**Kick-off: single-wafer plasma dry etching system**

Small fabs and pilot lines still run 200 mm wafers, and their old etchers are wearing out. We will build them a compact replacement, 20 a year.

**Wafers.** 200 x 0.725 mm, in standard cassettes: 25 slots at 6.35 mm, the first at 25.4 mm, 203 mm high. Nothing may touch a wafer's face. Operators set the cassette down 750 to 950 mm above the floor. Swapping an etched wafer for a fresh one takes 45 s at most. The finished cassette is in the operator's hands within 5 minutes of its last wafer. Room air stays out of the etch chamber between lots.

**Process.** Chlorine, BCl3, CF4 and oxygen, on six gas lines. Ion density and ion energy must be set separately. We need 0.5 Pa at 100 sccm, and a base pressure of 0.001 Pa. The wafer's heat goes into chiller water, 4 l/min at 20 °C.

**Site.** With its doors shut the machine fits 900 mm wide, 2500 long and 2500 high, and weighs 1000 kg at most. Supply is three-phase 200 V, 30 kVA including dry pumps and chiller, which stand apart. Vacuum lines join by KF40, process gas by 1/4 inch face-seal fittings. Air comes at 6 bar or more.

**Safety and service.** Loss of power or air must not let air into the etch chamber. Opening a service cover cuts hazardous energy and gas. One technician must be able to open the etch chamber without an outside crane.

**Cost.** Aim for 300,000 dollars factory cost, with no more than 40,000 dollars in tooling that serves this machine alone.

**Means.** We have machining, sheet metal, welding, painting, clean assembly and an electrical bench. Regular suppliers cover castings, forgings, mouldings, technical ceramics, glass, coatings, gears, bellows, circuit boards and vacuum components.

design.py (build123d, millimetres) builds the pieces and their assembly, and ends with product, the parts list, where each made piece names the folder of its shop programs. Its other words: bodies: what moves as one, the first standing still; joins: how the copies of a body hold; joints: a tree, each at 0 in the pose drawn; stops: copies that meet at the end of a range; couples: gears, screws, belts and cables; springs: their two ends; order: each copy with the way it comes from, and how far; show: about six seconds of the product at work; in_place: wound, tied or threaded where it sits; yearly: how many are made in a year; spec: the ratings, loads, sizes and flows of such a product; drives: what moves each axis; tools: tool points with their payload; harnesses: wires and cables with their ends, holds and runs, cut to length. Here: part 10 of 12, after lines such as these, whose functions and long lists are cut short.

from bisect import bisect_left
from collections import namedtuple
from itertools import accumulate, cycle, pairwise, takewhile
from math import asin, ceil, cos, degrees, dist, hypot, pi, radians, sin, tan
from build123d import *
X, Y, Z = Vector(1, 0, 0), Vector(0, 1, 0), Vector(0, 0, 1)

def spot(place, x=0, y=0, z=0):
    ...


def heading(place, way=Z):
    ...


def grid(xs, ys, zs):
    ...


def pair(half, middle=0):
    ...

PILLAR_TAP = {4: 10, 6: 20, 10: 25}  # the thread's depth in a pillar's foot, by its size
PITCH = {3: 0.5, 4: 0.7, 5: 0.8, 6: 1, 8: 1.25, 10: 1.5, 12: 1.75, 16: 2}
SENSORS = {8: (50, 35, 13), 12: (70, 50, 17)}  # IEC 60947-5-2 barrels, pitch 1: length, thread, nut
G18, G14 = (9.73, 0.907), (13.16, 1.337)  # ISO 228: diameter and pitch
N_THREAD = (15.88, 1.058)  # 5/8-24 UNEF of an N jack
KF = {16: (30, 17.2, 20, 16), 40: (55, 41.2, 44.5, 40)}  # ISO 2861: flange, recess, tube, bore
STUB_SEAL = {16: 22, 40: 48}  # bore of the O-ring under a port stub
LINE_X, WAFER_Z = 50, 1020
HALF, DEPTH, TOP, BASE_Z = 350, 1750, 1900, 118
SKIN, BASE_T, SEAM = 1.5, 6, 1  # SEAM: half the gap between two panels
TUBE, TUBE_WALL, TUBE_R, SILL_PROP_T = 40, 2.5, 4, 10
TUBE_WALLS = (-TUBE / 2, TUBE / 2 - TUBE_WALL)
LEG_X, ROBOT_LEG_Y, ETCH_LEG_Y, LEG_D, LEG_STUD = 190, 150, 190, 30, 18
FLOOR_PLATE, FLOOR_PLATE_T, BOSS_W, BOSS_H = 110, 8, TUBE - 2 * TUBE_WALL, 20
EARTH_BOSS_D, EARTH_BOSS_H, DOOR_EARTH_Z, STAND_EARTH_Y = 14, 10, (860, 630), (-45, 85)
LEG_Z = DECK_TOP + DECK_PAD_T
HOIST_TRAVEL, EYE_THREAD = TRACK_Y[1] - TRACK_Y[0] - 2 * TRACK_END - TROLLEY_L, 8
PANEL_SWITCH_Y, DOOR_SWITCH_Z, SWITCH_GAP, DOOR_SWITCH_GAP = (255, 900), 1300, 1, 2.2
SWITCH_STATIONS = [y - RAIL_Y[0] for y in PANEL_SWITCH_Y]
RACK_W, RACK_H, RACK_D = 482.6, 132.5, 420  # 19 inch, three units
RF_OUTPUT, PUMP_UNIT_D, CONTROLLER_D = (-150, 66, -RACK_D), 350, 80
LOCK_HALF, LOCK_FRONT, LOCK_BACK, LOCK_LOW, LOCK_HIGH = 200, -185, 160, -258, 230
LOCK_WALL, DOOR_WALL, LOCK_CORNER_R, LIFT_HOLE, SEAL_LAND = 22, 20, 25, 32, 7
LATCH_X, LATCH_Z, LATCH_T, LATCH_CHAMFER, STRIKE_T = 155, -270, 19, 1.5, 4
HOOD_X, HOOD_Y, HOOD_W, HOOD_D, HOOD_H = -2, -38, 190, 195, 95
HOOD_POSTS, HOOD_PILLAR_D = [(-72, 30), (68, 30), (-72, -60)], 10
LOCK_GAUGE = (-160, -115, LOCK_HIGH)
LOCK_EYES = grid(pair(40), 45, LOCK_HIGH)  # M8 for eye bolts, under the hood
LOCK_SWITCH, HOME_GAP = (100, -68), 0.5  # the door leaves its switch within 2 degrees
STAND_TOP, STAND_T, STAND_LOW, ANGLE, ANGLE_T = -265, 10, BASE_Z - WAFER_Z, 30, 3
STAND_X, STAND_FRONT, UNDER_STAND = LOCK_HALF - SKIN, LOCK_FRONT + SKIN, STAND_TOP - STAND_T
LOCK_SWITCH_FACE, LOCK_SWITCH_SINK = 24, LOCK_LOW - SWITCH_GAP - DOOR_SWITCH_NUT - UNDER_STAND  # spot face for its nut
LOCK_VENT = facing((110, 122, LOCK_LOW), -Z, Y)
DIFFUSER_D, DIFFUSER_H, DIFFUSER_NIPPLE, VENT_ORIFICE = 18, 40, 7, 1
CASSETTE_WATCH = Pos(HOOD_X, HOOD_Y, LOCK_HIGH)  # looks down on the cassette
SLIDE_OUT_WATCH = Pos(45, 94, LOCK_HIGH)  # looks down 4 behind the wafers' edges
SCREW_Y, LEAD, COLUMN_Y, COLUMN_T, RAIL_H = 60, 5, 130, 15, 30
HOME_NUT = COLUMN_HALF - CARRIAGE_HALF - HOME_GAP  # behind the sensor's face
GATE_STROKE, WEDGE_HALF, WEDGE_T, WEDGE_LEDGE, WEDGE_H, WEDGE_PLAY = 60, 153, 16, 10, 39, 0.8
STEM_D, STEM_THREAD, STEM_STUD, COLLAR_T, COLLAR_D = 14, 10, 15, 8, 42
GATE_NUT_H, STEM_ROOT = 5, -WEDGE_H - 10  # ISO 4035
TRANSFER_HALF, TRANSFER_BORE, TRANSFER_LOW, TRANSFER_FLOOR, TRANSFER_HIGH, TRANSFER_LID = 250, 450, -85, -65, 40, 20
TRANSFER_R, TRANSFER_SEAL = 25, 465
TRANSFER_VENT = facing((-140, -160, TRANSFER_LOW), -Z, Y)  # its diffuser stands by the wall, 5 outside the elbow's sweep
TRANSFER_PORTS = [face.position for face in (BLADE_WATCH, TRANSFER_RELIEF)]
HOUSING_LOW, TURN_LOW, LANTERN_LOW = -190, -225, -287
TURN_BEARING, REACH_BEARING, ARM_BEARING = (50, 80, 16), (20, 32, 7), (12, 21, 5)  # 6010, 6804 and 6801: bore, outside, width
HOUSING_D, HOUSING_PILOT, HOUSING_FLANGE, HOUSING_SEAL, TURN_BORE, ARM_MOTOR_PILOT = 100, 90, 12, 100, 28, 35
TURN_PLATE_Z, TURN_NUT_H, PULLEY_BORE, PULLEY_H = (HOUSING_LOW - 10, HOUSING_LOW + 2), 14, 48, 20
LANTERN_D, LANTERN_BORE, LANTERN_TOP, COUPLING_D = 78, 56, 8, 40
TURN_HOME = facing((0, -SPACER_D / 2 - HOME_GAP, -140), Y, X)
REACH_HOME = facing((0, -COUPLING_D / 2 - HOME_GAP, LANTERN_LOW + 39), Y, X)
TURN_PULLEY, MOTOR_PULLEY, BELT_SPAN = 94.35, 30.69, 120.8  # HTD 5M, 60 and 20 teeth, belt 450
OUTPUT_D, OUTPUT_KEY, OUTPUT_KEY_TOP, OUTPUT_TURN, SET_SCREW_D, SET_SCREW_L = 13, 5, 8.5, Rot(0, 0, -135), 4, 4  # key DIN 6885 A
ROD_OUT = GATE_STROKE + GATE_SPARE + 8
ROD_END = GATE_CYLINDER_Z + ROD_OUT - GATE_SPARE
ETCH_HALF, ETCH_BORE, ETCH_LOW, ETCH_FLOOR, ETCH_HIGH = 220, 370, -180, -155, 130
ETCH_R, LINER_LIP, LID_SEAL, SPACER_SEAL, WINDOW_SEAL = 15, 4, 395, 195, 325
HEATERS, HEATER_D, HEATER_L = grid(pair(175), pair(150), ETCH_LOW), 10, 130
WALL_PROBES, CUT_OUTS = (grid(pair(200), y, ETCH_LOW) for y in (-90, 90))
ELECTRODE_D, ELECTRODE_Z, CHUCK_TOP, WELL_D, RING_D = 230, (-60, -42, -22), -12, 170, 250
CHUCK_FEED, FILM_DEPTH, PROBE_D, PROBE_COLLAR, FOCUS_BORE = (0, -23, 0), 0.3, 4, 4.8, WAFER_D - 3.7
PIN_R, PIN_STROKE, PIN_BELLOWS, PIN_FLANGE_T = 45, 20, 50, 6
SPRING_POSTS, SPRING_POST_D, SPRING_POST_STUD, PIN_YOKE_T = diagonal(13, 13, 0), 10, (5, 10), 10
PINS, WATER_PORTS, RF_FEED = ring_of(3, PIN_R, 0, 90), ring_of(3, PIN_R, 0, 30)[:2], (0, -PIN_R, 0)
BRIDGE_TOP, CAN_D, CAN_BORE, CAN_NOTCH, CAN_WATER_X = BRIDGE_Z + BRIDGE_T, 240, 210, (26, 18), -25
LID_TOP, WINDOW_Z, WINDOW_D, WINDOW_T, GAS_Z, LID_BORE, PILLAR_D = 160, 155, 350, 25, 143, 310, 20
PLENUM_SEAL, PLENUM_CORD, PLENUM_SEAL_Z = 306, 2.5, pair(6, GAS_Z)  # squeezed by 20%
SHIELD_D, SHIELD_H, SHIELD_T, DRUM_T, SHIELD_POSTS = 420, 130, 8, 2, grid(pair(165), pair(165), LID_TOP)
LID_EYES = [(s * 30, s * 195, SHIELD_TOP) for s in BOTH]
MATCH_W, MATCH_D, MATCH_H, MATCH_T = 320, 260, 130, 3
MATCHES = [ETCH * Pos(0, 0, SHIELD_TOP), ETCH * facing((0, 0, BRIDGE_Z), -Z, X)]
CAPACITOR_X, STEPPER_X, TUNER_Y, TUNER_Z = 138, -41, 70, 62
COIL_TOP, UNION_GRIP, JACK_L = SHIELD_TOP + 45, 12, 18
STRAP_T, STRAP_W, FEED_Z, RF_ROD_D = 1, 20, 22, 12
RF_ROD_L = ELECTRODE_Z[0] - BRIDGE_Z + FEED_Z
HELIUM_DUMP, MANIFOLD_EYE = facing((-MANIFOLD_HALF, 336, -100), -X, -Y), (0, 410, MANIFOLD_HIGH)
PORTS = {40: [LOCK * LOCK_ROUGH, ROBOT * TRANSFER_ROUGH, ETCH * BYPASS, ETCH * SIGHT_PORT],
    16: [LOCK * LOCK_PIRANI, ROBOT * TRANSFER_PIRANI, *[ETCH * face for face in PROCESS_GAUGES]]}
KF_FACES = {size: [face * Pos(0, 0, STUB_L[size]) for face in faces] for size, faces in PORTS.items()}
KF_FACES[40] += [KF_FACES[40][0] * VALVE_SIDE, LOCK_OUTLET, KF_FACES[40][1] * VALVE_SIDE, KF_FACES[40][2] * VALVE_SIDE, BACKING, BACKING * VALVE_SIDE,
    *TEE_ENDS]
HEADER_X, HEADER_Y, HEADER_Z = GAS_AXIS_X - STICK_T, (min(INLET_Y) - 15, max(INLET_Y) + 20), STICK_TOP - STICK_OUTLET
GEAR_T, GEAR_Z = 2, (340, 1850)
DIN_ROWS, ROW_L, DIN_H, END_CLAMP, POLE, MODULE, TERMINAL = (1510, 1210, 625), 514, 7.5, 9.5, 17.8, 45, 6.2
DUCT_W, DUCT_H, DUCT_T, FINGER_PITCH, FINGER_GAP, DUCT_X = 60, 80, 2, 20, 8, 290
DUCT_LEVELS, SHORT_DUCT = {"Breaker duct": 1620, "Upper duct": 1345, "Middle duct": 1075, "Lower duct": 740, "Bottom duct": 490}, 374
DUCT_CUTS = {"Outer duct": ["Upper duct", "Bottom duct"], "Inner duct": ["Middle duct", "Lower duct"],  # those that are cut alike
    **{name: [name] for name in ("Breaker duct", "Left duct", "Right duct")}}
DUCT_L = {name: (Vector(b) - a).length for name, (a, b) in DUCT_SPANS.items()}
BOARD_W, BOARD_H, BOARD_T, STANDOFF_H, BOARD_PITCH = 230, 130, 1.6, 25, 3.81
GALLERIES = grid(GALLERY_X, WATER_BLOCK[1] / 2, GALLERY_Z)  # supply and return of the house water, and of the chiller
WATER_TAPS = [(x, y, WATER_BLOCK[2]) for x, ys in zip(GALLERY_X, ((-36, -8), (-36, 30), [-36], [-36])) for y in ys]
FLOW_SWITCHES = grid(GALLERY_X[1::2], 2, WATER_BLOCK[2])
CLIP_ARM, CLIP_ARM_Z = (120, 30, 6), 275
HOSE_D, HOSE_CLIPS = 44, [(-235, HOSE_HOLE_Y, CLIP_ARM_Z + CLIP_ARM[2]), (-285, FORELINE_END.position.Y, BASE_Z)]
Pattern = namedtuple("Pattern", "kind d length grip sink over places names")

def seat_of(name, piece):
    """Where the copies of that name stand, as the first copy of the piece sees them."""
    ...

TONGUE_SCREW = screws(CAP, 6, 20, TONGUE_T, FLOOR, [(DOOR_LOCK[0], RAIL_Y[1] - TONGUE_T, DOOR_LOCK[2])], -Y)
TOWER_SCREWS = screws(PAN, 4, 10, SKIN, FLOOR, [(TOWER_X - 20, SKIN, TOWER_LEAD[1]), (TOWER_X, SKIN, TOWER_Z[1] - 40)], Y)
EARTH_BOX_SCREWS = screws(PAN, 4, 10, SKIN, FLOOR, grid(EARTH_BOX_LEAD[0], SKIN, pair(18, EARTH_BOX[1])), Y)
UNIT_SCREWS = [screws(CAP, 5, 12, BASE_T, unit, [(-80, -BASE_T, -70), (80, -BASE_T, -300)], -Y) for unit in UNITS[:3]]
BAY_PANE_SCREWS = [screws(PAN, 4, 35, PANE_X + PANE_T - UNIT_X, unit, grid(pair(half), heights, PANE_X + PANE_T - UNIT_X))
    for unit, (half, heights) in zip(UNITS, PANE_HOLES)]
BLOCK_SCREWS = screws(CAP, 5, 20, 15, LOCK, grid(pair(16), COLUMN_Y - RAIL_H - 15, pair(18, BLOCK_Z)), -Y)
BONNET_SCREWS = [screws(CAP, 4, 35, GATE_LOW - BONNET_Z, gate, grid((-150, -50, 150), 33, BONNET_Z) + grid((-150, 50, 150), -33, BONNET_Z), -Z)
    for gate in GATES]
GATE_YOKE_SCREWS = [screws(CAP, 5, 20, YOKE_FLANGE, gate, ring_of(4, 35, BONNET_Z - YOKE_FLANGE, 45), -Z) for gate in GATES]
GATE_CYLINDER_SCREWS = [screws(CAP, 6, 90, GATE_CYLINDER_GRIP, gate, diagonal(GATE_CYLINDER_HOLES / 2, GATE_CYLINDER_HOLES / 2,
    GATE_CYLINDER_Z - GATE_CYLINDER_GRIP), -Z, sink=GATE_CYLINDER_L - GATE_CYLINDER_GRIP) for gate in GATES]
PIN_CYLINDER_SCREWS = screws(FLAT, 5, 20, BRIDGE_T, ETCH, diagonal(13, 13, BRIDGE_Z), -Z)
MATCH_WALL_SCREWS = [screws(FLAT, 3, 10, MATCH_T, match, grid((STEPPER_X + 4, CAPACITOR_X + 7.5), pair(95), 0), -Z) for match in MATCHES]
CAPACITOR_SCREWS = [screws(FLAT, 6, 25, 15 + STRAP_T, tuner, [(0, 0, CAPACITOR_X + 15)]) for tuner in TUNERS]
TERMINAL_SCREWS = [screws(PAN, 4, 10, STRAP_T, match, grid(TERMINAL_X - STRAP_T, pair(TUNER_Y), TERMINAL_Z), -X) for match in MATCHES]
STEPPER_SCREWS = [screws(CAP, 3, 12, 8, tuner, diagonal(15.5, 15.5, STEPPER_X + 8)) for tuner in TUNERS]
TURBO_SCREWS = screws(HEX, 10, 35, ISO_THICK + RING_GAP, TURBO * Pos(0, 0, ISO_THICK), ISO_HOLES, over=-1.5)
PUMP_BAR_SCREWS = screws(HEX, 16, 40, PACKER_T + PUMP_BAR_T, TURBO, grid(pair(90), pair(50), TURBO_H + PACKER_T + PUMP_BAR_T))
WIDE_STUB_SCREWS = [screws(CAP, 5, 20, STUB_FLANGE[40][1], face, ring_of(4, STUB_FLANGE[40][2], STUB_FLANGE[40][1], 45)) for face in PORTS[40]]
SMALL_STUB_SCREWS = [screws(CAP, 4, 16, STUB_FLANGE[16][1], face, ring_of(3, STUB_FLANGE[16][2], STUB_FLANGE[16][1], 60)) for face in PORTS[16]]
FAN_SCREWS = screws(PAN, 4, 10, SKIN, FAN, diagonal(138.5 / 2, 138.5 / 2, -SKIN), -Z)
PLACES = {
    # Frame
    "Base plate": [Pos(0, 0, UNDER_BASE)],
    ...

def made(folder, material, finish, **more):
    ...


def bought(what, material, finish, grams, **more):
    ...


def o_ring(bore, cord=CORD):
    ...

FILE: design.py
def thread(d, z0, z1, male=False, pitch=None, x=0, y=0):
    return {"male": male, "d": d, "pitch": pitch or PITCH[d], "from": [x, y, z0], "to": [x, y, z1]}


def stud_thread(d, root, tip, pitch=None):
    relief = 2 * (pitch or PITCH[d])
    return thread(d, root + (relief if tip > root else -relief), tip, True, pitch)


def pillar_threads(d, length, size, stud_length):
    return [thread(size, 0, PILLAR_TAP[size]), stud_thread(size, length, length + stud_length)]


def sensor(what, d, grams):
    return bought(f"{what}, PNP 24 V, plug M{min(d, 12)}, with jam nut", "brass, nickel plated", "nickel", grams,
        threads=[thread(d, 0, -SENSORS[d][1], True, 1)])


def fine_threads(d, points, way, depth, pitch=1):
    return [{"male": False, "d": d, "pitch": pitch, "from": p, "to": Vector(p) + way * depth} for p in points]


def sensor_thread(face, bore):
    return fine_threads(8, [face - Y * HOME_NUT], Y, HOME_NUT - face.Y - bore / 2)


def seat_threads(d, name, piece, depth, pitch=1, count=None):
    """The threads in the piece that the copies of that name are screwed into."""
    return [t for place in seat_of(name, piece)[:count] for t in fine_threads(d, [place.position], -heading(place), depth, pitch)]


def tapped(name, *patterns):
    """The threads that these screws find in the piece of that name."""
    home = PLACES[name][0].inverse()
    return [{"male": False, "d": p.d, "pitch": PITCH[p.d], "from": spot(home * place, z=-p.grip), "to": spot(home * place, z=-p.length - PITCH[p.d])}
        for p in patterns for place in p.places]


def sockets(d, points, depth, pitch=None):
    """Inside threads, from the points along z."""
    return [thread(d, z, z + depth, False, pitch, x, y) for x, y, z in points]


def pipe_sockets(size, points, depth):
    return sockets(size[0], points, depth, size[1])


def nipple(size, z0, z1):
    return [thread(size[0], z0, z1, True, size[1])]


def each(*items):
    """Copies by name: all of a piece, all screws of a pattern, or the one copy or group named."""
    names = []
    for item in items:
        if isinstance(item, Pattern):
            names += item.names
        elif item in PLACES:
            names += [f"{item}-{k + 1}" for k in range(len(PLACES[item]))]
        else:
            names.append(item)
    return names


def join(how, first, second):
    """Joins the copies of the first to those of the second, which they share out evenly."""
    a, b = each(first), each(second)
    return [[name, b[k * len(b) // len(a)], how] for k, name in enumerate(a)]


def put(way, travel, *items):
    return {"put": each(*items), "from": way, "travel": travel}


def lead(item, *moves):
    return {"put": each(item), "path": moves}


def fix(*patterns, clear=2):
    return [put(heading(p.places[0]), p.length + p.sink + clear, p) for p in patterns]


def fix_singly(*patterns, clear=2):
    """Screws that stand round a neck go in one by one."""
    return [put(heading(p.places[0]), p.length + p.sink + clear, name) for p in patterns for name in p.names]


def group(name, first, *steps):
    return {"group": name, "steps": [{"put": each(first)}, *steps]}


def hinge(name, on, moves, at, axis, span=None, **more):
    return {"name": name, "type": "hinge", "on": on, "moves": moves, "at": at, "axis": axis, **({"range": span} if span else {}), **more}


def slide(name, moves, at, axis, span):
    return {"name": name, "type": "slide", "on": "frame", "moves": moves, "at": at, "axis": axis, "range": span}


def stop(joint, at, *between):
    return {"joint": joint, "at": at, "between": between}


def drive(joint, case, output, rated, peak, speed, brake=False):
    return {"joint": joint, "by": [case, output], "rated": rated, "peak": peak, "speed": speed, "brake": brake}


def inside(piece, number, z):
    return spot(PLACES[piece][number - 1], z=z)


def flow(medium, bar, bore, inlet, outlet):
    return {"of": medium, "bar": bar, "in": inlet, "out": outlet, "bore": bore}


STEEL, SHEET, INOX, INOX_L = "mild steel S235", "steel DC01", "stainless steel 304", "stainless steel 316L"
ALU, ALU_SHEET, ALUMINA, QUARTZ = "aluminium 6061-T6", "aluminium 5052-H32", "ceramic Al2O3", "quartz glass"
IVORY, HARD_COAT = "#cbc6b0 paint", "grey anodised aluminium"
BODIES, JOINS, JOINTS, STOPS, COUPLES, SPRINGS, DRIVES = {"frame": []}, [], [], [], [], [], []


TOWER = "wall-mounted signal tower 72, red, amber and blue, LED 24 V 4 W"
DOOR_COUPLING = "door coupling rotary handle for a main switch, with detents and door interlock, padlockable"
HOIST = "enclosed track 40 x 35 x 1100 with end stops, and its trolley with a hand chain hoist, 125 kg"
STOP_BUTTON = "emergency stop button 22 mm with legend plate, head 40, twist release, 2 NC"
MONITOR_ARM = "wall monitor arm, two links of 205, friction pivots with stops, VESA 75"
SUPPLY_GAUGE = "panel pressure gauge 54, back entry G1/4, 0 to 10 bar"
PUMP_UNIT = "turbo pump controller, half rack, 200 V 1 kVA"
TALL_CONTROLLER = "temperature controller 48 x 96 x 80, type K input, 12 V output for SSR"
SMALL_CONTROLLER = "temperature controller 48 x 48 x 80, type K input, 12 V output for SSR"
BARREL = [thread(22, -16, -SKIN, True, 1.5)]
OUTPUT_JACK = [thread(N_THREAD[0], -RACK_D - 6, -RACK_D - JACK_L, True, N_THREAD[1], *RF_OUTPUT[:2])]
GUARD_SWITCH, HOME_SENSOR = "fail-safe inductive sensor M12, flush, 4 mm, two channels", "inductive sensor M8, flush, 2 mm on all metals"


COMPOUND_GAUGE = "compound vacuum gauge 50, -1 to 1 bar, bottom entry G1/4"
LIFT_GUIDE = "profile rail and carriage 20, standard, 280 long, 17.8 kN"
BALL_SCREW = "ball screw 16 x 5 with flanged nut, 300 long, one end machined, 13.5 kN"
SCREW_SUPPORT = "flanged support bearing unit FK12, two angular contact bearings"
LIFT_SERVO = "AC servo motor with brake, flange 60, plain shaft 14, 0.4 kW, 3000 rpm"


GATE_CYLINDER = "compact air cylinder 63 x 63, round rod with inside thread M10, with reed switches"
ARM_SERVO = "AC servo motor 40 flange, 0.1 kW, with planetary gearbox 42, ratio 20, keyed shaft 13"


def bearing(kind, k):
    return f"{kind} bearing outer-{k}", f"{kind} bearing inner-{k}"


def gate_group(name, k):
    """The bonnet's screws are tightened with the gate shut, when the stops centre it."""
    own = lambda *pieces: [f"{piece}-{k + 1}" for piece in pieces]
    seals = lambda piece: [put(way, 20, f"{piece}-{2 * k + n}") for way, n in ((-Y, 1), (Y, 2))]
    return group(name, *own("Gate bonnet"), put(-Z, 20, *own("Gate bellows")), put(-Z, 140, *own("Gate stem")),
        put(-Z, 40, *own("Gate guide")), put(-Z, 80, *own("Gate yoke")), *fix_singly(GATE_YOKE_SCREWS[k]),
        put(-Z, 90, *own("Gate cylinder", "Gate piston")), *fix(GATE_CYLINDER_SCREWS[k]),
        put(Z, 120, *own("Bonnet O-ring")), put(Z, 30, *own("Gate nut")),
        group(name + " wedge", *own("Gate wedge"), put(Z, 80, *own("Gate seal")), put(Z, 20, *each("Gate stop")[2 * k:2 * k + 2])), put(Z, 30, f"@{name} wedge"),
        put(Z, 160, *own("Gate body")), *fix(BONNET_SCREWS[k]), *seals("Slit O-ring"), put(X, 20, *each("Gate restrictor")[2 * k:2 * k + 2]),
        *[put(-Y, 20, *each("Gate dowel")[:2]), put(Y, 20, *each("Gate dowel")[2:])] * k)


PIN_CYLINDER = "compact air cylinder 25 x 20, non-rotating rod with inside thread M6, with reed switches"
CAPACITOR = "variable vacuum capacitor 25 to 500 pF, 8 kV, ten turns, shaft 6"
STEPPER = "stepper motor NEMA 17, 48 long, plain shaft 5, 0.55 N m, with absolute multi-turn encoder on RS-485"
PENDULUM = "pendulum control and isolation valve ISO-F200 with stepper motor actuator, 24 V 70 W"
TURBO_PUMP = "turbomolecular pump ISO-F200 with motor, 1250 l/s, backing KF40, 700 W"


def ring_step(size, k):
    return put(heading(KF_FACES[size][k]), 10, f"KF{size} ring-{k + 1}")


def port_steps(size, k):
    way = heading(PORTS[size][k])
    return [put(way, 20, f"KF{size} stub O-ring-{k + 1}"), put(way, 30, f"KF{size} stub-{k + 1}"),
        *fix_singly((WIDE_STUB_SCREWS if size == 40 else SMALL_STUB_SCREWS)[k], clear=10), ring_step(size, k)]


def clamp_steps(size, *ks, then=()):
    return [lead(f"KF{size} clamp {jaw}-{k + 1}", heading(KF_FACES[size][k], way) * (KF[size][0] / 2 + 8), *then) for k in ks
        for jaw, way in (("jaw", Y), ("nut jaw", -Y))]


def match_group(name, k):
    tuners, up = (2 * k + 1, 2 * k + 2), heading(MATCHES[k])
    own = lambda piece: f"{piece}-{k + 1}"
    if k:
        straps = [put(-X, 20, own("Earth strap")), group("bias feed", "Bias inductor", put(-up, 10, own("Output strap"), "Rod lug")),
            put(-up, 100, "@bias feed")]
    else:
        straps = [group("coil return", own("Earth strap"), put(up, 10, "Coil clamp-2")), put(-X, 20, "@coil return"),
            group("coil feed", own("Output strap"), put(up, 10, "Coil clamp-1")), put(-X, 20, "@coil feed")]
    tuner = group(name + " tuner", own("Capacitor wall"), put(up, 70, own("RF detector")), put(-X, 20, own("Input bar")),
        *[put(-X, 20, f"Capacitor-{n}", f"Capacitor shaft-{n}") for n in tuners], *fix(*CAPACITOR_SCREWS[2 * k:2 * k + 2]),
        *straps, *fix_singly(TERMINAL_SCREWS[k]), put(-X, 20, *[f"Tuner coupling-{n}" for n in tuners]))
    return group(name, own("Match box"), tuner, put(up, 150, f"@{name} tuner"), put(up, 150, own("Stepper wall")), *fix(MATCH_WALL_SCREWS[k]),
        put(X, 30, own("RF jack")), *[{"put": [f"Stepper-{n}", f"Stepper shaft-{n}"], "path": [X * -30, up * 120]} for n in tuners],
        *fix(*STEPPER_SCREWS[2 * k:2 * k + 2]), put(-X, 30, own("Match socket")))


PIECES = {
    # Frame
    "Base plate": made("base_plate", STEEL, IVORY, threads=sockets(6, grid(*HOSE_CLIPS[1][:2], 0), BASE_T)),
    "Runner": made("runner", STEEL, IVORY),
    "Anchor lug": made("anchor_lug", STEEL, IVORY),
    "Front post": made("front_post", STEEL, IVORY),
    "Rear post": made("rear_post", STEEL, IVORY, threads=fine_threads(12, grid(0, TUBE_WALLS, DOOR_SWITCH_Z - BASE_Z), Y, TUBE_WALL)),
    "Mid post": made("mid_post", STEEL, IVORY),
    "Side rail": made("side_rail", STEEL, IVORY),
    "Deck rail": made("deck_rail", STEEL, IVORY, threads=fine_threads(12, grid(TUBE_WALLS[0], 0, SWITCH_STATIONS), X, TUBE_WALL)),
    "Deck prop": made("deck_prop", STEEL, IVORY),
    "Sill prop": made("sill_prop", STEEL, IVORY),
    "Earth boss": made("earth_boss", STEEL, IVORY, threads=[thread(6, 0, EARTH_BOSS_H)]),
    "Cross beam": made("cross_beam", STEEL, IVORY),
    "Deck pad": made("deck_pad", STEEL, IVORY),
    "Clip arm": made("clip_arm", STEEL, IVORY, threads=seat_threads(6, "Hose clip", "Clip arm", CLIP_ARM[2], count=1)),
    "Pump bar": made("pump_bar", "structural steel S355", IVORY),
    "Pump packer": made("pump_packer", INOX, "stainless"),
    "Hoist track": bought(HOIST, "steel", IVORY, 3300),
    "Hoist trolley": bought(HOIST, "steel", "zinc steel", 2900),
    "Eye bolt": bought("eye bolt DIN 580 M8, stainless, 140 kg", INOX, "stainless", 55, threads=[thread(EYE_THREAD, -13, 0, True)]),
    "Tapped block": made("tapped_block", STEEL, IVORY, threads=[thread(16, 0, BOSS_H)]),
    "Floor plate": made("floor_plate", STEEL, "blackened steel"),
    "Levelling foot": bought("levelling foot M16 x 150, steel base 55, 1500 kg", STEEL, "zinc steel", 380, threads=[thread(16, 26, 160, male=True)]),
    "Foot nut": {"bought": "ISO4032 M16"},
    # Skin
    "Right front panel": made("right_front_panel", SHEET, IVORY),
    "Right middle panel": made("right_middle_panel", SHEET, IVORY),
    "Right rear panel": made("right_rear_panel", SHEET, IVORY),
    "Panel hook": made("panel_hook", SHEET, IVORY),
    "Bay surround": made("bay_surround", SHEET, IVORY),
    "Left front panel": made("left_front_panel", SHEET, IVORY),
    "Left middle panel": made("left_middle_panel", SHEET, IVORY),
    "Left rear panel": made("left_rear_panel", SHEET, IVORY),
    "Front skirt": made("front_skirt", SHEET, IVORY),
    "Middle skirt": made("middle_skirt", SHEET, IVORY),
    "Rear skirt": made("rear_skirt", SHEET, IVORY),
    "Panel stiffener": made("panel_stiffener", SHEET, IVORY),
    "Panel switch": sensor(GUARD_SWITCH, 12, 38),
    "Door switch": sensor(GUARD_SWITCH, 12, 38),  # rear door and lock door; it sees aluminium at 1.4
    "Flush pull": bought("snap-in flush pull 98 x 36", "ABS", "black plastic", 20),
    "Fascia": made("fascia", SHEET, IVORY),
    "Bay mask": made("bay_mask", SHEET, IVORY),
    "Instrument bay": made("instrument_bay", SHEET, "#26262c paint"),
    "Hatch": made("hatch", SHEET, IVORY),
    "Hatch backing": made("hatch_backing", STEEL, "dark grey paint"),
    "Left apron": made("left_apron", SHEET, IVORY),
    "Right apron": made("right_apron", SHEET, IVORY),
    "Front bulkhead": made("front_bulkhead", SHEET, "#26262c paint"),
    "Roof": made("roof", SHEET, IVORY),
    "Roof box wall": made("roof_box_wall", SHEET, "#d6d4d0 paint"),
    "Roof box side": made("roof_box_side", SHEET, "#d6d4d0 paint"),
    "Grille": made("grille", SHEET, "#d6d4d0 paint"),
    "Roof box lid": made("roof_box_lid", SHEET, "#d6d4d0 paint"),
    "Rear door": made("rear_door", SHEET, IVORY),
    "Door stile": made("door_stile", SHEET, IVORY),
    "Post leaf": bought("cabinet hinge 50 x 34, stainless, pin 4", INOX, "stainless", 26),
    "Door leaf": bought("cabinet hinge 50 x 34, stainless, pin 4", INOX, "stainless", 20),
    "Door lock body": bought("quarter-turn lock 22 for a double-bit key, grip 62", "zinc", "chrome", 70, threads=[thread(22, -20, -SKIN, True, 1.5)]),
    "Door lock plug": bought("quarter-turn lock 22 for a double-bit key, grip 62", STEEL, "zinc steel", 75, threads=tapped("Door lock plug", TONGUE_SCREW)),
    "Door lock tongue": bought("flat tongue 42 for a square of 8", STEEL, "zinc steel", 30),
    # Fittings on the fascia
    "Tower body": bought(TOWER, "ABS", "#dcdad2 plastic", 330, threads=tapped("Tower body", TOWER_SCREWS)),
    "Blue lens": bought(TOWER, "PC", "#173f7a plastic", 50),
    "Amber lens": bought(TOWER, "PC", "#93301a plastic", 50),
    "Red lens": bought(TOWER, "PC", "#741420 plastic", 50),
    "Buzzer": bought("panel buzzer 68, 24 V 1 W, M22 barrel", "ABS", "black plastic", 70, threads=BARREL),
    "Push button": bought("push button 22 mm with legend holder, momentary, 1 NO", "PA6", "black plastic", 40, threads=BARREL),
    "Stop button body": bought(STOP_BUTTON, "PA6", "yellow plastic", 46, threads=BARREL),
    "Stop button head": bought(STOP_BUTTON, "PA6", "red plastic", 14),
    "Barrel nut": bought("panel nut M22 x 1.5", STEEL, "zinc steel", 11, threads=[thread(22, 0, 6, pitch=1.5)]),
    "Hour meter": bought("snap-in panel hour meter 96 x 42, 24 V", "ABS", "black plastic", 90),
    "Earthing box": bought("wrist strap earthing box 56 x 62, 1 megohm", "ABS", "#8f9299 plastic", 60,
        threads=tapped("Earthing box", EARTH_BOX_SCREWS)),
    "Monitor bracket": bought(MONITOR_ARM, "aluminium", "aluminium", 420),
    "Monitor inner link": bought(MONITOR_ARM, "aluminium", "chrome", 450),
    "Monitor outer link": bought(MONITOR_ARM, "aluminium", "chrome", 430),
    "Monitor head": bought(MONITOR_ARM, "aluminium", "chrome", 520),
    # Left side
    "Utility plate": made("utility_plate", SHEET, IVORY),
    "Gas inlet": bought("bulkhead fitting, face seal 1/4 male to weld end 6.35", INOX_L, "stainless", 70,
        threads=[thread(14.29, -14, -SKIN, True, 1.411)]),
    "Inlet nut": bought("bulkhead nut 9/16-18", INOX, "stainless", 7, threads=[thread(14.29, 0, 5, pitch=1.411)]),
    "Supply gauge": bought(SUPPLY_GAUGE, INOX, "dark grey paint", 90, threads=nipple(G14, -13, -SKIN)),
    "Gauge dial": bought("scale and pointer 44, supplied in its gauge", "aluminium", "white paint", 3),
    "Gauge nut": bought("lock nut G1/4", "brass", "brass", 4, threads=pipe_sockets(G14, [(0, 0, 0)], 4)),
    "Cable sleeve": bought("zip-on cable sleeve 76, PVC cloth, 2.4 m", "PVC", "#77737f plastic", 750, flexible=True),
    "Sleeve strap": bought("screw-mount cable tie 12 x 380", "PA6", "white plastic", 8, flexible=True),
    # Instrument bays
    "Source generator": bought("RF generator 13.56 MHz 1 kW, air cooled, 200 V 2 kVA, 19 inch 3U", "aluminium and electronics", "#8a8c9c paint", 22000,
        threads=tapped("Source generator", UNIT_SCREWS[0], BAY_PANE_SCREWS[0]) + OUTPUT_JACK),
    "Bias generator": bought("RF generator 13.56 MHz 600 W, air cooled, 200 V 1.3 kVA, 19 inch 3U", "aluminium and electronics", "#2b2c36 paint", 18000,
        threads=tapped("Bias generator", UNIT_SCREWS[1], BAY_PANE_SCREWS[1]) + OUTPUT_JACK),
    "Pump controller": bought(PUMP_UNIT, "steel and electronics", "#6b7782 paint", 8000,
        threads=tapped("Pump controller", UNIT_SCREWS[2], BAY_PANE_SCREWS[2])),
    "Pump keys": bought(PUMP_UNIT, "PC", "#252b33 plastic", 8),
    "Heater panel": made("heater_panel", SHEET, "#c2c1ba paint"),
    "Wall heat controller": bought(TALL_CONTROLLER, "ABS", "#55565a plastic", 208),
    "Line heat controller": bought(SMALL_CONTROLLER, "ABS", "#55565a plastic", 134),
    "Panel blank": bought("snap-in blank for a 45 x 45 cut-out", "ABS", "#c2c1ba plastic", 6),
    "Pane spacer": bought("spacer sleeve 4.3 x 8 x 23", "brass", "nickel", 7),
    "Source pane": made("source_pane", "acrylic", "clear"),
    "Bias pane": made("bias_pane", "acrylic", "clear"),
    "Pump pane": made("pump_pane", "acrylic", "clear"),
    "Heater pane": made("heater_pane", "acrylic", "clear"),
    # Pedestal
    "Stand floor": made("stand_floor", STEEL, IVORY),
    "Stand post": made("stand_post", STEEL, IVORY),
    "Stand top": made("stand_top", STEEL, IVORY, threads=[*fine_threads(12, grid(*LOCK_SWITCH, LOCK_SWITCH_SINK), Z, STAND_T - LOCK_SWITCH_SINK),
        {"male": False, "d": 6, "pitch": 1, "from": [LATCH_X, STAND_FRONT, LATCH_Z - UNDER_STAND],
            "to": [LATCH_X, STAND_FRONT + 13, LATCH_Z - UNDER_STAND]}]),
    "Stand front cover": made("stand_front_cover", SHEET, IVORY),
    "Stand left cover": made("stand_left_cover", SHEET, IVORY),
    "Stand right cover": made("stand_right_cover", SHEET, IVORY),
    "Stand rear cover": made("stand_rear_cover", SHEET, IVORY),
    # Cassette lock
    "Lock body": made("lock_body", ALU, "nickel", threads=pipe_sockets(G14, [LOCK_GAUGE, SLIDE_OUT_WATCH.position, CASSETTE_WATCH.position], -12)
        + pipe_sockets(G14, [LOCK_VENT.position], LOCK_WALL) + sockets(4, [(x, y, LOCK_HIGH) for x, y in HOOD_POSTS], -10) + sockets(8, LOCK_EYES, -14)),
    "Lock pad": bought("spacer sleeve 9 x 22 x 7", STEEL, "blackened steel", 17),
    "Door O-ring": bought("O-ring 524 x 5, FKM", "rubber FKM", "black rubber", 60),
    "Lock door": made("lock_door", ALU, "nickel"),
    "Sight O-ring": bought("O-ring 126 x 3, FKM", "rubber FKM", "black rubber", 5),
    "Sight pane": made("sight_pane", "acrylic", "clear"),
    "Pane washer": bought("large nylon washer 6.4 x 24 x 2", "PA6", "black plastic", 1),
    "Hinge block": made("hinge_block", INOX, "stainless"),
    "Hinge arm": made("hinge_arm", INOX, "stainless"),
    "Hinge bush": bought("flanged sintered bush 10 x 12 x 21", "sintered bronze", "bronze", 7),
    "Hinge pin": made("hinge_pin", INOX, "stainless"),
    "Door handle": made("door_handle", ALU, "chrome"),
    "Strike pad": made("strike_pad", "brass C360", "brass"),
    "Latch": made("latch", "acetal (POM)", "black plastic"),
    "Latch spring": bought("crest-to-crest wave spring 9 x 12, free length 11.6, 60 N at 5.3", "spring steel", "blackened steel", 0.7),
    "Latch screw": bought("shoulder screw 8 x 25, M6, ISO 7379, 12.9, with locking patch", "alloy steel 42CrMo4", "blackened steel", 17,
        threads=[thread(6, -11, 0, male=True)]),
    "Sensor hood": made("sensor_hood", INOX, "stainless"),
    "Hood pillar": made("hood_pillar", INOX, "stainless", threads=pillar_threads(HOOD_PILLAR_D, HOOD_H - SKIN, 4, 8)),
    "Vent valve": bought("nitrogen vent valve G1/4, solenoid 24 V 4 W, push-in inlet 12", INOX, "stainless", 220,
        threads=nipple(G14, -12, 0)),
    "Vent diffuser": bought("vent diffuser G1/4, sintered 316L tube 18 x 40, pores 10 um, with inlet orifice 1.0", INOX_L, "stainless", 40,
        threads=nipple(G14, -DIFFUSER_NIPPLE, 0)),
    "Wafer sensor": bought("photoelectric sensor G1/4 with vacuum-tight window, background suppression, 450 mm, PNP 24 V, plug M8", INOX, "stainless", 60,
        threads=nipple(G14, -12, 0)),
    "Relief valve": bought("vacuum-tight relief valve G1/4, opens 70 mbar over the air", INOX, "stainless", 90, threads=nipple(G14, -12, 0)),
    "Helium dump valve": bought("diaphragm branch valve G1/4, air to close, with two compression ports for tube 6", INOX_L, "stainless", 260,
        threads=nipple(G14, -12, 0)),
    "Port seal": bought("bonded sealing washer G1/4, stainless with FKM lip", INOX, "stainless", 3),
    "Lock gauge": bought(COMPOUND_GAUGE, INOX, "black paint", 110, threads=nipple(G14, -12, 0)),
    # Cassette lift
    "Lift column": made("lift_column", ALU, "aluminium",
        threads=fine_threads(8, [spot(seat_of("Home sensor", "Lift column")[0], z=-HOME_NUT)], -X, COLUMN_T)),
    "Lift rail": bought(LIFT_GUIDE, "bearing steel", "ground steel", 620),
    "Rail block": bought(LIFT_GUIDE, "bearing steel", "ground steel", 300, threads=tapped("Rail block", BLOCK_SCREWS)),
    "Lift carriage": made("lift_carriage", ALU, "aluminium"),
    "Lift stop": made("lift_stop", ALU, "aluminium"),
    "Lift motor bracket": made("lift_motor_bracket", ALU, "aluminium"),
    "Ball screw": bought(BALL_SCREW, "bearing steel", "bright steel", 481),
    "Ball nut": bought(BALL_SCREW, "bearing steel", "grey steel", 220),
    "Screw support": bought(SCREW_SUPPORT, "steel C45", "blackened steel", 130),
    "Support inner rings": bought(SCREW_SUPPORT, "bearing steel", "ground steel", 25),
    "Lift coupling": bought("bellows coupling with clamp hubs, 10 N m, 40 x 44, bores 14 and 10", "aluminium", "aluminium", 94),
    "Lift motor": bought(LIFT_SERVO, "aluminium and steel", "black paint", 1500),
    "Lift motor shaft": bought(LIFT_SERVO, "steel C45", "steel", 60),
    "Lift flange": made("lift_flange", INOX, "stainless"),
    "Lift bellows": made("lift_bellows", INOX_L, "stainless"),
    "Lift shaft": made("lift_shaft", INOX, "stainless"),
    "Lift foot": made("lift_foot", INOX, "stainless"),
    "Home sensor": sensor(HOME_SENSOR, 8, 15),
    "Lift table": made("lift_table", ALU, "aluminium"),
    "Cassette": bought("wafer cassette 200 mm, 25 slots", "PP", "black plastic", 620, prop=True),
    "Wafer": bought("silicon wafer 200 mm", "silicon", "dark grey steel", 53, prop=True),
    # Gates
    "Gate body": made("gate_body", ALU, HARD_COAT),
    "Slit O-ring": bought("O-ring 198 x 5, FKM", "rubber FKM", "black rubber", 23),
    "Gate wedge": made("gate_wedge", ALU, HARD_COAT, threads=[thread(STEM_THREAD, -WEDGE_H, STEM_STUD + 3 - WEDGE_H)]),
    "Gate seal": bought("D cord 3 x 3, FKM 60 Shore A, 700 long, spliced endless", "rubber FKM", "black rubber", 10),
    "Gate stop": made("gate_stop", "PEEK", "#b8a78a plastic"),
    "Gate nut": {"bought": f"ISO4035 M{STEM_THREAD}", "finish": "stainless"},  # A4, silver plated against galling
    "Gate dowel": bought("dowel pin ISO 8734 8 m6 x 16, stainless", INOX, "stainless", 6),
    "Gate bonnet": made("gate_bonnet", INOX, "stainless"),
    "Bonnet O-ring": bought("O-ring 223 x 3, FKM", "rubber FKM", "black rubber", 9),
    "Gate bellows": made("gate_bellows", INOX_L, "stainless"),
    "Gate stem": made("gate_stem", INOX, "stainless",
        threads=[stud_thread(STEM_THREAD, STEM_ROOT, STEM_STUD - WEDGE_H), stud_thread(STEM_THREAD, ROD_END, ROD_END - STEM_STUD + 2)]),
    "Gate guide": made("gate_guide", "bronze CuSn12", "bronze"),
    "Gate yoke": made("gate_yoke", ALU, "aluminium"),
    "Gate cylinder": bought(GATE_CYLINDER, "aluminium", "aluminium", 880, threads=seat_threads(G18[0], "Gate restrictor", "Gate cylinder", 6, G18[1], 2)),
    "Gate piston": bought(GATE_CYLINDER, "stainless steel", "stainless", 240, threads=[thread(STEM_THREAD, ROD_OUT - 16, ROD_OUT)]),
    # Transfer chamber and arm
    "Transfer chamber": made("transfer_chamber", ALU, "aluminium",
        threads=sockets(10, grid(pair(LEG_X), pair(ROBOT_LEG_Y), TRANSFER_LOW), LEG_STUD + 3)
        + pipe_sockets(G14, TRANSFER_PORTS, 12) + pipe_sockets(G14, [TRANSFER_VENT.position], TRANSFER_FLOOR - TRANSFER_LOW)),
    "Transfer leg": made("transfer_leg", INOX, "stainless", threads=pillar_threads(LEG_D, WAFER_Z + TRANSFER_LOW - LEG_Z, 10, LEG_STUD)),
    "Transfer O-ring": o_ring(TRANSFER_SEAL),
    "Transfer lid": made("transfer_lid", ALU, "aluminium"),
    "Spindle housing": made("spindle_housing", ALU, "aluminium",
        threads=sensor_thread(TURN_HOME.position, TURN_BEARING[1])),
    "Housing O-ring": o_ring(HOUSING_SEAL, 3),
    "Turn seal": bought("shaft seal 50 x 72 x 8, FKM, for vacuum", "rubber FKM", "black rubber", 30),
    "Turn bearing outer": {"bought": "BEARING 6010"},
    "Turn bearing inner": {"bought": "BEARING 6010"},
    "Bearing spacer": made("bearing_spacer", INOX, "stainless"),
    "Turn shaft": made("turn_shaft", INOX, "stainless", threads=[stud_thread(TURN_BEARING[0], HOUSING_LOW + 1, HOUSING_LOW - TURN_NUT_H, 1.5)]),
    "Shoulder pulley": made("shoulder_pulley", INOX, "stainless"),
    "Reach bearing outer": {"bought": "BEARING 6804"},

    "Reach bearing inner": {"bought": "BEARING 6804"},
    "Reach seal": bought("shaft seal 20 x 35 x 7, FKM, for vacuum", "rubber FKM", "black rubber", 9),
    "Seal circlip": bought("bore circlip DIN 472 35 x 1.5, groove 37 x 1.6, stainless", "stainless spring steel 301", "stainless", 3.5, flexible=True),
    "Reach shaft": made("reach_shaft", INOX, "stainless"),
    "Reach circlip": bought("shaft circlip DIN 471 20 x 1.2, groove 19 x 1.3", "spring steel", "blackened spring steel", 1.3, flexible=True),
    "Turn plate": made("turn_plate", ALU, "aluminium"),
    "Belt guard": made("belt_guard", ALU, "aluminium"),
    "Turn nut": bought("precision lock nut M50 x 1.5, 70 x 14, radial screws", "alloy steel 42CrMo4", "blackened steel", 190,
        threads=[thread(TURN_BEARING[0], 0, TURN_NUT_H, pitch=1.5)]),
    "Pulley key": bought("parallel key DIN 6885 A 6 x 6 x 14", "steel C45", "steel", 4),
    "Turn pulley": bought("timing pulley HTD 5M, 60 teeth, belt 15, bore 48 with keyway 6", "aluminium", "aluminium", 280),
    "Motor pulley": bought("timing pulley HTD 5M, 20 teeth, belt 15, bore 13 with keyway 5", "aluminium", "aluminium", 35,
        threads=fine_threads(SET_SCREW_D, [(0, -MOTOR_PULLEY / 2, PULLEY_H / 2)], Y, MOTOR_PULLEY / 2 - OUTPUT_KEY_TOP, PITCH[SET_SCREW_D])),
    "Set screw": {"bought": f"ISO4026 M{SET_SCREW_D}x{SET_SCREW_L}"},
    "Turn belt": bought("timing belt round-tooth 5 mm, 15 wide, endless, 450 long, 90 teeth", "rubber", "black rubber", 23, flexible=True),
    "Upper band": bought("timing belt round-tooth 3 mm, 9 wide, endless, 495 long, 165 teeth, for vacuum", "rubber FKM", "black rubber", 15, flexible=True),
    "Fore band": bought("timing belt round-tooth 3 mm, 6 wide, endless, 453 long, 151 teeth, for vacuum", "rubber FKM", "black rubber", 9, flexible=True),
    "Lantern": made("lantern", ALU, "aluminium",
        threads=sensor_thread(REACH_HOME.position - Z * LANTERN_LOW, LANTERN_BORE)),
    "Motor plate": made("motor_plate", ALU, "aluminium"),
    "Arm motor": bought(ARM_SERVO, "steel and aluminium", "black paint", 1090),
    "Arm motor output": bought(ARM_SERVO, "alloy steel 42CrMo4", "steel", 53),
    "Reach coupling": bought("bellows coupling with clamp hubs, 10 N m, 40 x 44, bores 13 with keyway and 14", "aluminium", "aluminium", 94),
    "Upper arm": made("upper_arm", ALU, "aluminium"),
    "Upper arm cover": made("upper_arm_cover", ALU, "aluminium"),
    "Elbow post": made("elbow_post", INOX, "stainless"),
    "Belt cam": made("belt_cam", INOX, "stainless"),
    "Elbow pulley": made("elbow_pulley", INOX, "stainless"),
    "Elbow spacer": made("elbow_spacer", INOX, "stainless"),
    "Arm bearing outer": {"bought": "BEARING 6801"},
    "Arm bearing inner": {"bought": "BEARING 6801"},
    "Post pulley": made("post_pulley", INOX, "stainless"),
    "Forearm": made("forearm", ALU, "aluminium"),
    "Forearm cover": made("forearm_cover", ALU, "aluminium"),
    "Wrist post": made("wrist_post", INOX, "stainless"),
    "Wrist pulley": made("wrist_pulley", ALU, HARD_COAT),
    "Blade holder": made("blade_holder", ALU, "aluminium"),
    "Blade": made("blade", ALUMINA, "white ceramic"),
    "Blade clamp": made("blade_clamp", "PEEK", "#b8a78a plastic"),
    "Blade spring": bought("disc spring 8 x 3.2 x 0.3, free height 0.55", "stainless spring steel 301", "stainless", 0.1),
    # Etch chamber and electrode
    "Etch chamber": made("etch_chamber", ALU, HARD_COAT, threads=sockets(10, grid(pair(LEG_X), pair(ETCH_LEG_Y), ETCH_LOW), LEG_STUD + 3)
        + pipe_sockets(G14, HEATERS, 12) + sockets(6, WALL_PROBES, 12) + sockets(4, CUT_OUTS, 8)),
    "Wall heater": bought("screw-in cartridge heater 10 x 130, G1/4, 200 V 400 W", INOX, "stainless", 75, threads=nipple(G14, 0, 10)),
    "Wall probe": bought("screw-in thermocouple M6, type K", INOX, "stainless", 9, threads=[thread(6, 0, 10, True)]),
    "Wall cut-out": bought("bimetal thermal cut-out 90 C, hand reset, 250 V 10 A, stud M4", "brass and ceramic", "brass", 10,
        threads=[thread(4, 0, 6, True)]),
    "Etch leg": made("etch_leg", INOX, "stainless", threads=pillar_threads(LEG_D, WAFER_Z + ETCH_LOW - LEG_Z, 10, LEG_STUD)),
    "Liner": made("liner", ALU, HARD_COAT),
    "Electrode spacer": made("electrode_spacer", ALUMINA, "white ceramic"),
    "Spacer O-ring": o_ring(SPACER_SEAL),
    "Electrode bush": made("electrode_bush", "PEEK", "#b8a78a plastic"),
    "Electrode cover": made("electrode_cover", ALU, HARD_COAT, threads=pipe_sockets(G18, [*WATER_PORTS, (0, 0, 0)], 10)
        + sockets(10, [CHUCK_FEED], ELECTRODE_Z[1] - ELECTRODE_Z[0]) + sockets(6, [RF_FEED], 12)),
    "Electrode": made("electrode", ALU, HARD_COAT),
    "Tube fitting": bought("compression fitting G1/8 with FKM face ring for tube 6, stainless, helium tight", INOX_L, "stainless", 13, threads=nipple(G18, 0, 7)),
    "Feed sleeve": made("feed_sleeve", "PEEK", "#b8a78a plastic", threads=[stud_thread(10, 0, 14)]),
    "Chuck contact": bought("sprung contact probe 4 x 68 with collar and solder tail, gold plated", "brass", "brass", 5),
    "RF rod": made("rf_rod", "copper", "silver", threads=pillar_threads(RF_ROD_D, RF_ROD_L, 6, 10)),
    "Chuck": made("chuck", ALUMINA, "white ceramic"),
    "Chuck film": made("chuck_film", "molybdenum", "grey steel"),
    "Chuck face": made("chuck_face", ALUMINA, "white ceramic"),
    "Shield ring": made("shield_ring", QUARTZ, "clear"),
    "Focus ring": made("focus_ring", ALUMINA, "white ceramic"),
    "Pin flange": made("pin_flange", INOX, "stainless"),
    "Pin O-ring": o_ring(12, 2),
    "Pin bellows": made("pin_bellows", INOX_L, "stainless"),
    "Pin stem": made("pin_stem", INOX, "stainless"),
    "Lift pin": made("lift_pin", ALUMINA, "white ceramic"),
    "Pin yoke": made("pin_yoke", "PEEK", "#b8a78a plastic"),
    "Pin spring": made("pin_spring", "spring steel", "zinc steel"),
    "Spring post": made("spring_post", INOX, "stainless", threads=[stud_thread(SPRING_POST_STUD[0], 0, -SPRING_POST_STUD[1])]),
    "Pin cylinder": bought(PIN_CYLINDER, "aluminium", "aluminium", 170,
        threads=tapped("Pin cylinder", PIN_CYLINDER_SCREWS) + seat_threads(5, "Pin restrictor", "Pin cylinder", 6, PITCH[5])
        + sockets(SPRING_POST_STUD[0], SPRING_POSTS, -SPRING_POST_STUD[1] - 2)),
    "Pin piston": bought(PIN_CYLINDER, "stainless steel", "stainless", 31, threads=[thread(6, PIN_STROKE - 10, PIN_STROKE + 6)]),
    "Cathode can": made("cathode_can", ALU, "aluminium", threads=seat_threads(16, "Chuck filter", "Cathode can", (CAN_D - CAN_BORE) / 2)),
    "Chuck filter": bought("RF low-pass feedthrough filter for electrostatic chucks, 100 uH and 1 nF, 3 kV, M16 x 1", "brass and PTFE", "nickel", 140,
        threads=[thread(16, -14, 0, True, 1)]),
    "Bridge plate": made("bridge_plate", ALU, "aluminium"),
    # Source and matches
    "Lid O-ring": o_ring(LID_SEAL),
    "Etch lid": made("etch_lid", ALU, HARD_COAT, threads=sockets(6, SHIELD_POSTS, -14)),
    "Gas ring": made("gas_ring", ALU, HARD_COAT),
    "Plenum O-ring": o_ring(PLENUM_SEAL, PLENUM_CORD),
    "Window O-ring": o_ring(WINDOW_SEAL),
    "Window": made("window", ALUMINA, "white ceramic"),
    "Window retainer": made("window_retainer", "PTFE", "white plastic"),
    "Shield drum": made("shield_drum", ALU_SHEET, "aluminium"),
    "Shield pillar": made("shield_pillar", ALU, "aluminium", threads=pillar_threads(PILLAR_D, SHIELD_H, 6, 12)),
    "Shield top": made("shield_top", ALU, "aluminium", threads=sockets(EYE_THREAD, [(x, y, 0) for x, y, z in LID_EYES], SHIELD_T)),
    "Coil": made("coil", "copper", "silver"),
    "Coil post": made("coil_post", "PTFE", "white plastic"),
    "Match box": made("match_box", ALU_SHEET, "aluminium",
        threads=fine_threads(N_THREAD[0], [(MATCH_W / 2, 0, TUNER_Z)], -X, MATCH_T, N_THREAD[1])
        + seat_threads(16, "Match socket", "Match box", MATCH_T, count=1)),
    "Match lid": made("match_lid", ALU_SHEET, "aluminium"),
    "Capacitor wall": made("capacitor_wall", "PEEK", "#b8a78a plastic"),
    "Stepper wall": made("stepper_wall", ALU, "aluminium"),
    "Capacitor": bought(CAPACITOR, "copper and ceramic", "silver", 760, threads=tapped("Capacitor", CAPACITOR_SCREWS[0], TERMINAL_SCREWS[0])[:2]),
    "Capacitor shaft": bought(CAPACITOR, INOX, "stainless", 9),
    "RF jack": bought("screw-in N jack, 50 ohm, with long pin", "brass and PTFE", "nickel", 38,
        threads=nipple(N_THREAD, -3.5, 0) + nipple(N_THREAD, 6, JACK_L)),
    "RF detector": bought("phase, magnitude and voltage detector 13.56 MHz, 1.5 kW, bore 10.5, 24 V, RS-485", "PEEK and electronics", "black plastic", 70),
    "Input bar": made("input_bar", "copper", "silver"),
    "Earth strap": made("earth_strap", "copper", "silver"),
    "Output strap": made("output_strap", "copper", "silver"),
    "Bias inductor": made("bias_inductor", "copper", "silver"),
    "Rod lug": made("rod_lug", "copper", "silver"),
    "Coil clamp": made("coil_clamp", "brass C360", "silver"),
    "Tuner coupling": bought("insulating clamp coupling 18 x 40, bores 5 and 6", "PEEK", "#b8a78a plastic", 14),
    "Stepper": bought(STEPPER, "laminated steel", "black paint", 400, threads=tapped("Stepper", STEPPER_SCREWS[0])),
    "Stepper shaft": bought(STEPPER, "stainless steel 303", "ground steel", 4),
    # Pumping
    "Pump manifold": made("pump_manifold", ALU, HARD_COAT,
        threads=fine_threads(G14[0], [HELIUM_DUMP.position], X, 12, G14[1]) + sockets(EYE_THREAD, [MANIFOLD_EYE], -16)),
    "Manifold O-ring": bought("O-ring 245 x 5, FKM", "rubber FKM", "black rubber", 28),
    "ISO200 ring": bought("ISO200 centring ring and FKM O-ring seal", INOX, "stainless", 143),
    "Pendulum valve": bought(PENDULUM, "aluminium", "aluminium", 24000, threads=tapped("Pendulum valve", TURBO_SCREWS)),
    "Pendulum gate": bought(PENDULUM, "aluminium", HARD_COAT, 1700),
    "Turbo pump": bought(TURBO_PUMP, INOX, "stainless", 26300, threads=tapped("Turbo pump", PUMP_BAR_SCREWS)),
    "Turbo rotor": bought(TURBO_PUMP, "aluminium", "aluminium", 4500),
    "KF40 stub": made("kf40_stub", INOX, "stainless"),
    "KF16 stub": made("kf16_stub", INOX, "stainless"),
    "KF40 stub O-ring": o_ring(STUB_SEAL[40], 3),
    "KF16 stub O-ring": o_ring(STUB_SEAL[16], 3),
    "KF40 ring": bought("KF40 centring ring and FKM O-ring seal", INOX, "stainless", 11),
    "KF16 ring": bought("KF16 centring ring and FKM O-ring seal", INOX, "stainless", 5),
    "KF40 clamp jaw": bought("hinged KF40 clamp with wing nut", "aluminium", "aluminium", 33),
    "KF40 clamp nut jaw": bought("hinged KF40 clamp with wing nut", "aluminium", "aluminium", 47),
    "KF16 clamp jaw": bought("hinged KF16 clamp with wing nut", "aluminium", "aluminium", 22),
    "KF16 clamp nut jaw": bought("hinged KF16 clamp with wing nut", "aluminium", "aluminium", 28),
    "Angle valve": bought("pneumatic vacuum angle valve with push-in air elbow 6, KF40, normally shut", INOX, "aluminium", 631),
    "Roughing nipple": made("roughing_nipple", INOX, "stainless"),
    "Line adaptor": bought("hose adaptor KF40, open, for the roughing pump's line", INOX, "stainless", 70),
    "Viewport": bought("vacuum viewport KF40, sapphire", INOX, "clear", 90),
    "Foreline tee": bought("vacuum tee KF40", INOX, "stainless", 420),
    "Roughing hose": bought("corrugated vacuum hose KF40 x 1100", INOX, "stainless", 620, flexible=True),
    "Bypass hose": bought("corrugated vacuum hose KF40 x 800", INOX, "stainless", 490, flexible=True),
    "Foreline hose": bought("corrugated vacuum hose KF40 x 450", INOX, "stainless", 320, flexible=True),
    "Pirani gauge": bought("vacuum gauge KF16, Pirani, 24 V 1 W", "aluminium and plastics", "grey paint", 107),
    "Capacitance gauge": bought("capacitance gauge KF16, 1 mbar, heated 45 C, 24 V 12 W", "aluminium and plastics", "grey paint", 887),
    # Gas box
    "Gas box": made("gas_box", INOX, "stainless"),
    "Gas box pillar": made("gas_box_pillar", ALU, "aluminium"),
    "Gas box cover": made("gas_box_cover", INOX, "stainless"),
    "Exhaust collar": made("exhaust_collar", INOX, "stainless"),
    "Stick base": made("stick_base", INOX_L, "stainless"),
    "Gas valve": bought("diaphragm valve, air to open, surface mount 1.125, with its two C-rings", INOX_L, "stainless", 160),
    "Gas filter": bought("stacking gas filter 3 nm surface mount 1.125, with its two C-rings", INOX_L, "stainless", 100),
    "Purge valve": bought("diaphragm purge valve, air to open, with check valve and orifice in its inlet for tube 6, surface mount 1.125, with its C-rings",
        INOX_L, "stainless", 190),
    "Header seal": bought("metal C-ring for surface mount 1.125", INOX_L, "stainless", 0.2),
    "Gas transducer": bought("pressure transducer 0 to 7 bar, 24 V, surface mount 1.125, with its two C-rings", INOX_L, "stainless", 170),
    "Flow controller": bought("surface mount mass flow controller 1.125, ports 92, 0.1 slm", INOX_L, "grey paint", 797),
    "Inlet tube": made("inlet_tube", INOX_L, "stainless"),
    "Gas header": made("gas_header", INOX_L, "stainless", threads=fine_threads(G14[0], [(0, HEADER_Y[1] - HEADER_Y[0], 0)], -Y, 12, G14[1])),
    "Gas line": made("gas_line", INOX_L, "stainless"),
    "Line heater": bought("self-adhesive wrap-round heating jacket 6.35 x 150, 200 V 15 W, with thermocouple and thermal fuse", "silicone",
        "red rubber", 45),
    "Gas flange": made("gas_flange", INOX_L, "stainless"),
    # Switchgear
    "Gear plate": made("gear_plate", "galvanised steel DX51D", "zinc steel", threads=seat_threads(3, "Board standoff", "Gear plate", GEAR_T, PITCH[3])),
    "DIN rail": bought(f"top-hat rail 35 x 7.5 x {ROW_L}, EN 60715", "galvanised steel DX51D", "zinc steel", 180),
    **{cut: bought(f"slotted wiring duct {DUCT_W} x {DUCT_H} x {DUCT_L[name]:.0f}", "PVC", "grey plastic", round(0.45 * DUCT_L[name]))
        for cut, (name, *others) in DUCT_CUTS.items()},
    "Duct cover": bought(f"snap-on cover {DUCT_W} x {ROW_L} for a wiring duct", "PVC", "grey plastic", 77),
    "Short duct cover": bought(f"snap-on cover {DUCT_W} x {SHORT_DUCT} for a wiring duct", "PVC", "grey plastic", 56),
    "Main contactor": bought("contactor 3-pole 95 A with mirror contact, coil 24 V DC", "PA6-GF30 V0", "light grey plastic", 1013),
    "Branch breaker": bought("circuit breaker 3-pole C20 400 V, with screw clamp terminals", "PA6-GF30 V0", "light grey plastic", 340),
    "Circuit breaker": bought("circuit breaker 2-pole C13 400 V, with screw clamp terminals", "PA6-GF30 V0", "light grey plastic", 225),
    "Comb busbar": bought("insulated comb busbar, three phases, 19 pins, 100 A, with feed terminals", "copper and PVC", "light grey plastic", 380),
    "Control supply": bought("rail power supply 24 V 20 A 480 W", "PA6-GF30 V0", "light grey plastic", 1039),
    "Supply distributor": bought("electronic fuse and distributor 24 V, 14 channels of 1 to 6 A", "PC V0", "light grey plastic", 260),
    "Safety relay": bought("safety relay, two channels, 24 V", "PA6-GF30 V0", "yellow plastic", 190),
    "Logic controller": bought("PLC CPU, 12 in, 8 out, two Ethernet ports, 110 wide, 24 V", "PC V0", "dark grey plastic", 415),
    "Signal module": bought("PLC input and output module, 45 wide, 24 V", "PC V0", "dark grey plastic", 190),
    "Heater relay": bought("rail solid state relay 240 V 20 A", "PA6-GF30 V0", "black plastic", 220),
    "Stepper driver": bought("rail match controller for two steppers, 24 V 1.5 A, RS-485 for detector and encoders, presets by step and direction",
        "PC V0", "black plastic", 240),
    "End clamp": bought("end clamp for a 35 mm rail, 9.5 wide", "PA6 V0", "grey plastic", 10),
    "Terminal row": bought("row of 41 rail terminals 4 mm2, with bridges", "PA6 V0", "grey plastic", 450),
    "Main breaker": bought("moulded-case breaker 3-pole 100 A 25 kA, with rotary drive and shaft to the door", "BMC", "dark grey plastic", 950),
    "Isolator handle": bought(DOOR_COUPLING, "PA6", "red plastic", 110, threads=BARREL),
    "Servo drive": bought("servo drive 0.4 kW, 200 V, 2.8 A, safe torque off, 40 x 168 x 170", "PC V0", "black plastic", 1000),
    "Chuck supply": bought("electrostatic chuck supply 1 kV 5 mA with RF filter, 24 V", "aluminium and electronics", "aluminium", 1400),
    "Computer": bought("fanless industrial computer, 24 V 60 W", "aluminium and electronics", "dark grey paint", 2900),
    "Interlock board": made("interlock_board", "FR4", "green"),
    "Board standoff": bought("hexagon standoff M3 x 25, male and female", "brass", "nickel", 5,
        threads=[thread(3, -6, 0, True), thread(3, STANDOFF_H - 7, STANDOFF_H)]),
    "Earth bar": made("earth_bar", "copper", "copper"),
    "Cabinet fan": bought("axial fan 160 x 51 with finger guard, 24 V 30 W, 520 m3/h", "PBT", "black plastic", 680,
        threads=tapped("Cabinet fan", FAN_SCREWS)),  # 400 m3/h through the grilles take 2.3 kW out with a rise of 17 K
    "Mains gland": bought("cable gland M40 x 1.5 for 19 to 28", "brass", "nickel", 190, threads=[thread(40, -12, 0, True, 1.5)]),
    "Gland nut": bought("lock nut M40 x 1.5", "brass", "nickel", 45, threads=[thread(40, 0, 7, pitch=1.5)]),
    # Cable ways
    "Cable rail": made("cable_rail", SHEET, IVORY),
    "Cable riser": made("cable_riser", SHEET, IVORY),
    "Grommet": bought("rubber grommet 40 x 32 for sheet up to 2", "rubber EPDM", "grey rubber", 8),
    "Small grommet": bought("rubber grommet 20 x 8 for sheet 1.5", "rubber EPDM", "black rubber", 3),
    "Match grommet": bought("rubber grommet 20 x 15 for sheet 3", "rubber EPDM", "black rubber", 3),
    "Match socket": bought("panel socket M12, 12 poles, solder cups, thread M16 x 1", "brass and PA6", "nickel", 18, threads=[thread(16, -10, 0, True, 1)]),
    "RF plug": bought("angled N plug, 50 ohm, for RG-393", "brass and PTFE", "nickel", 68, threads=pipe_sockets(N_THREAD, [(0, 0, 0)], -10)),
    "Hose clip": bought("rubber-lined pipe clip 44 on a foot with a stud M6", STEEL, "zinc steel", 75, threads=[thread(6, -6, 0, True)]),
    # Air, nitrogen, helium and water
    "Service tray": made("service_tray", SHEET, IVORY),
    "Tray end": made("tray_end", SHEET, IVORY),
    "Drain pipe": made("drain_pipe", STEEL, IVORY),
    "Leak switch": bought("float switch for drip trays, opens at 5 mm of water, 24 V 0.5 A, with lead and adhesive foot", "PVC", "white plastic", 30),
    "Water manifold": made("water_manifold", INOX, "stainless", threads=fine_threads(G14[0], GALLERIES, -Y, 12, G14[1])
        + pipe_sockets(G18, WATER_TAPS, -9) + pipe_sockets(G14, FLOW_SWITCHES, -11)),
    "Hose fitting": bought("push-in fitting G1/4 for tube 12, stainless", INOX_L, "stainless", 36, threads=nipple(G14, -9, 0)),
    "Flow switch": bought("thermal flow switch G1/4, set to 1.5 l/min, PNP 24 V, plug M12", INOX, "stainless", 110, threads=nipple(G14, -9, 0)),
    "Coil union": bought("push-in union, tube 6.35 to tube 6", "PVDF", "white plastic", 3),
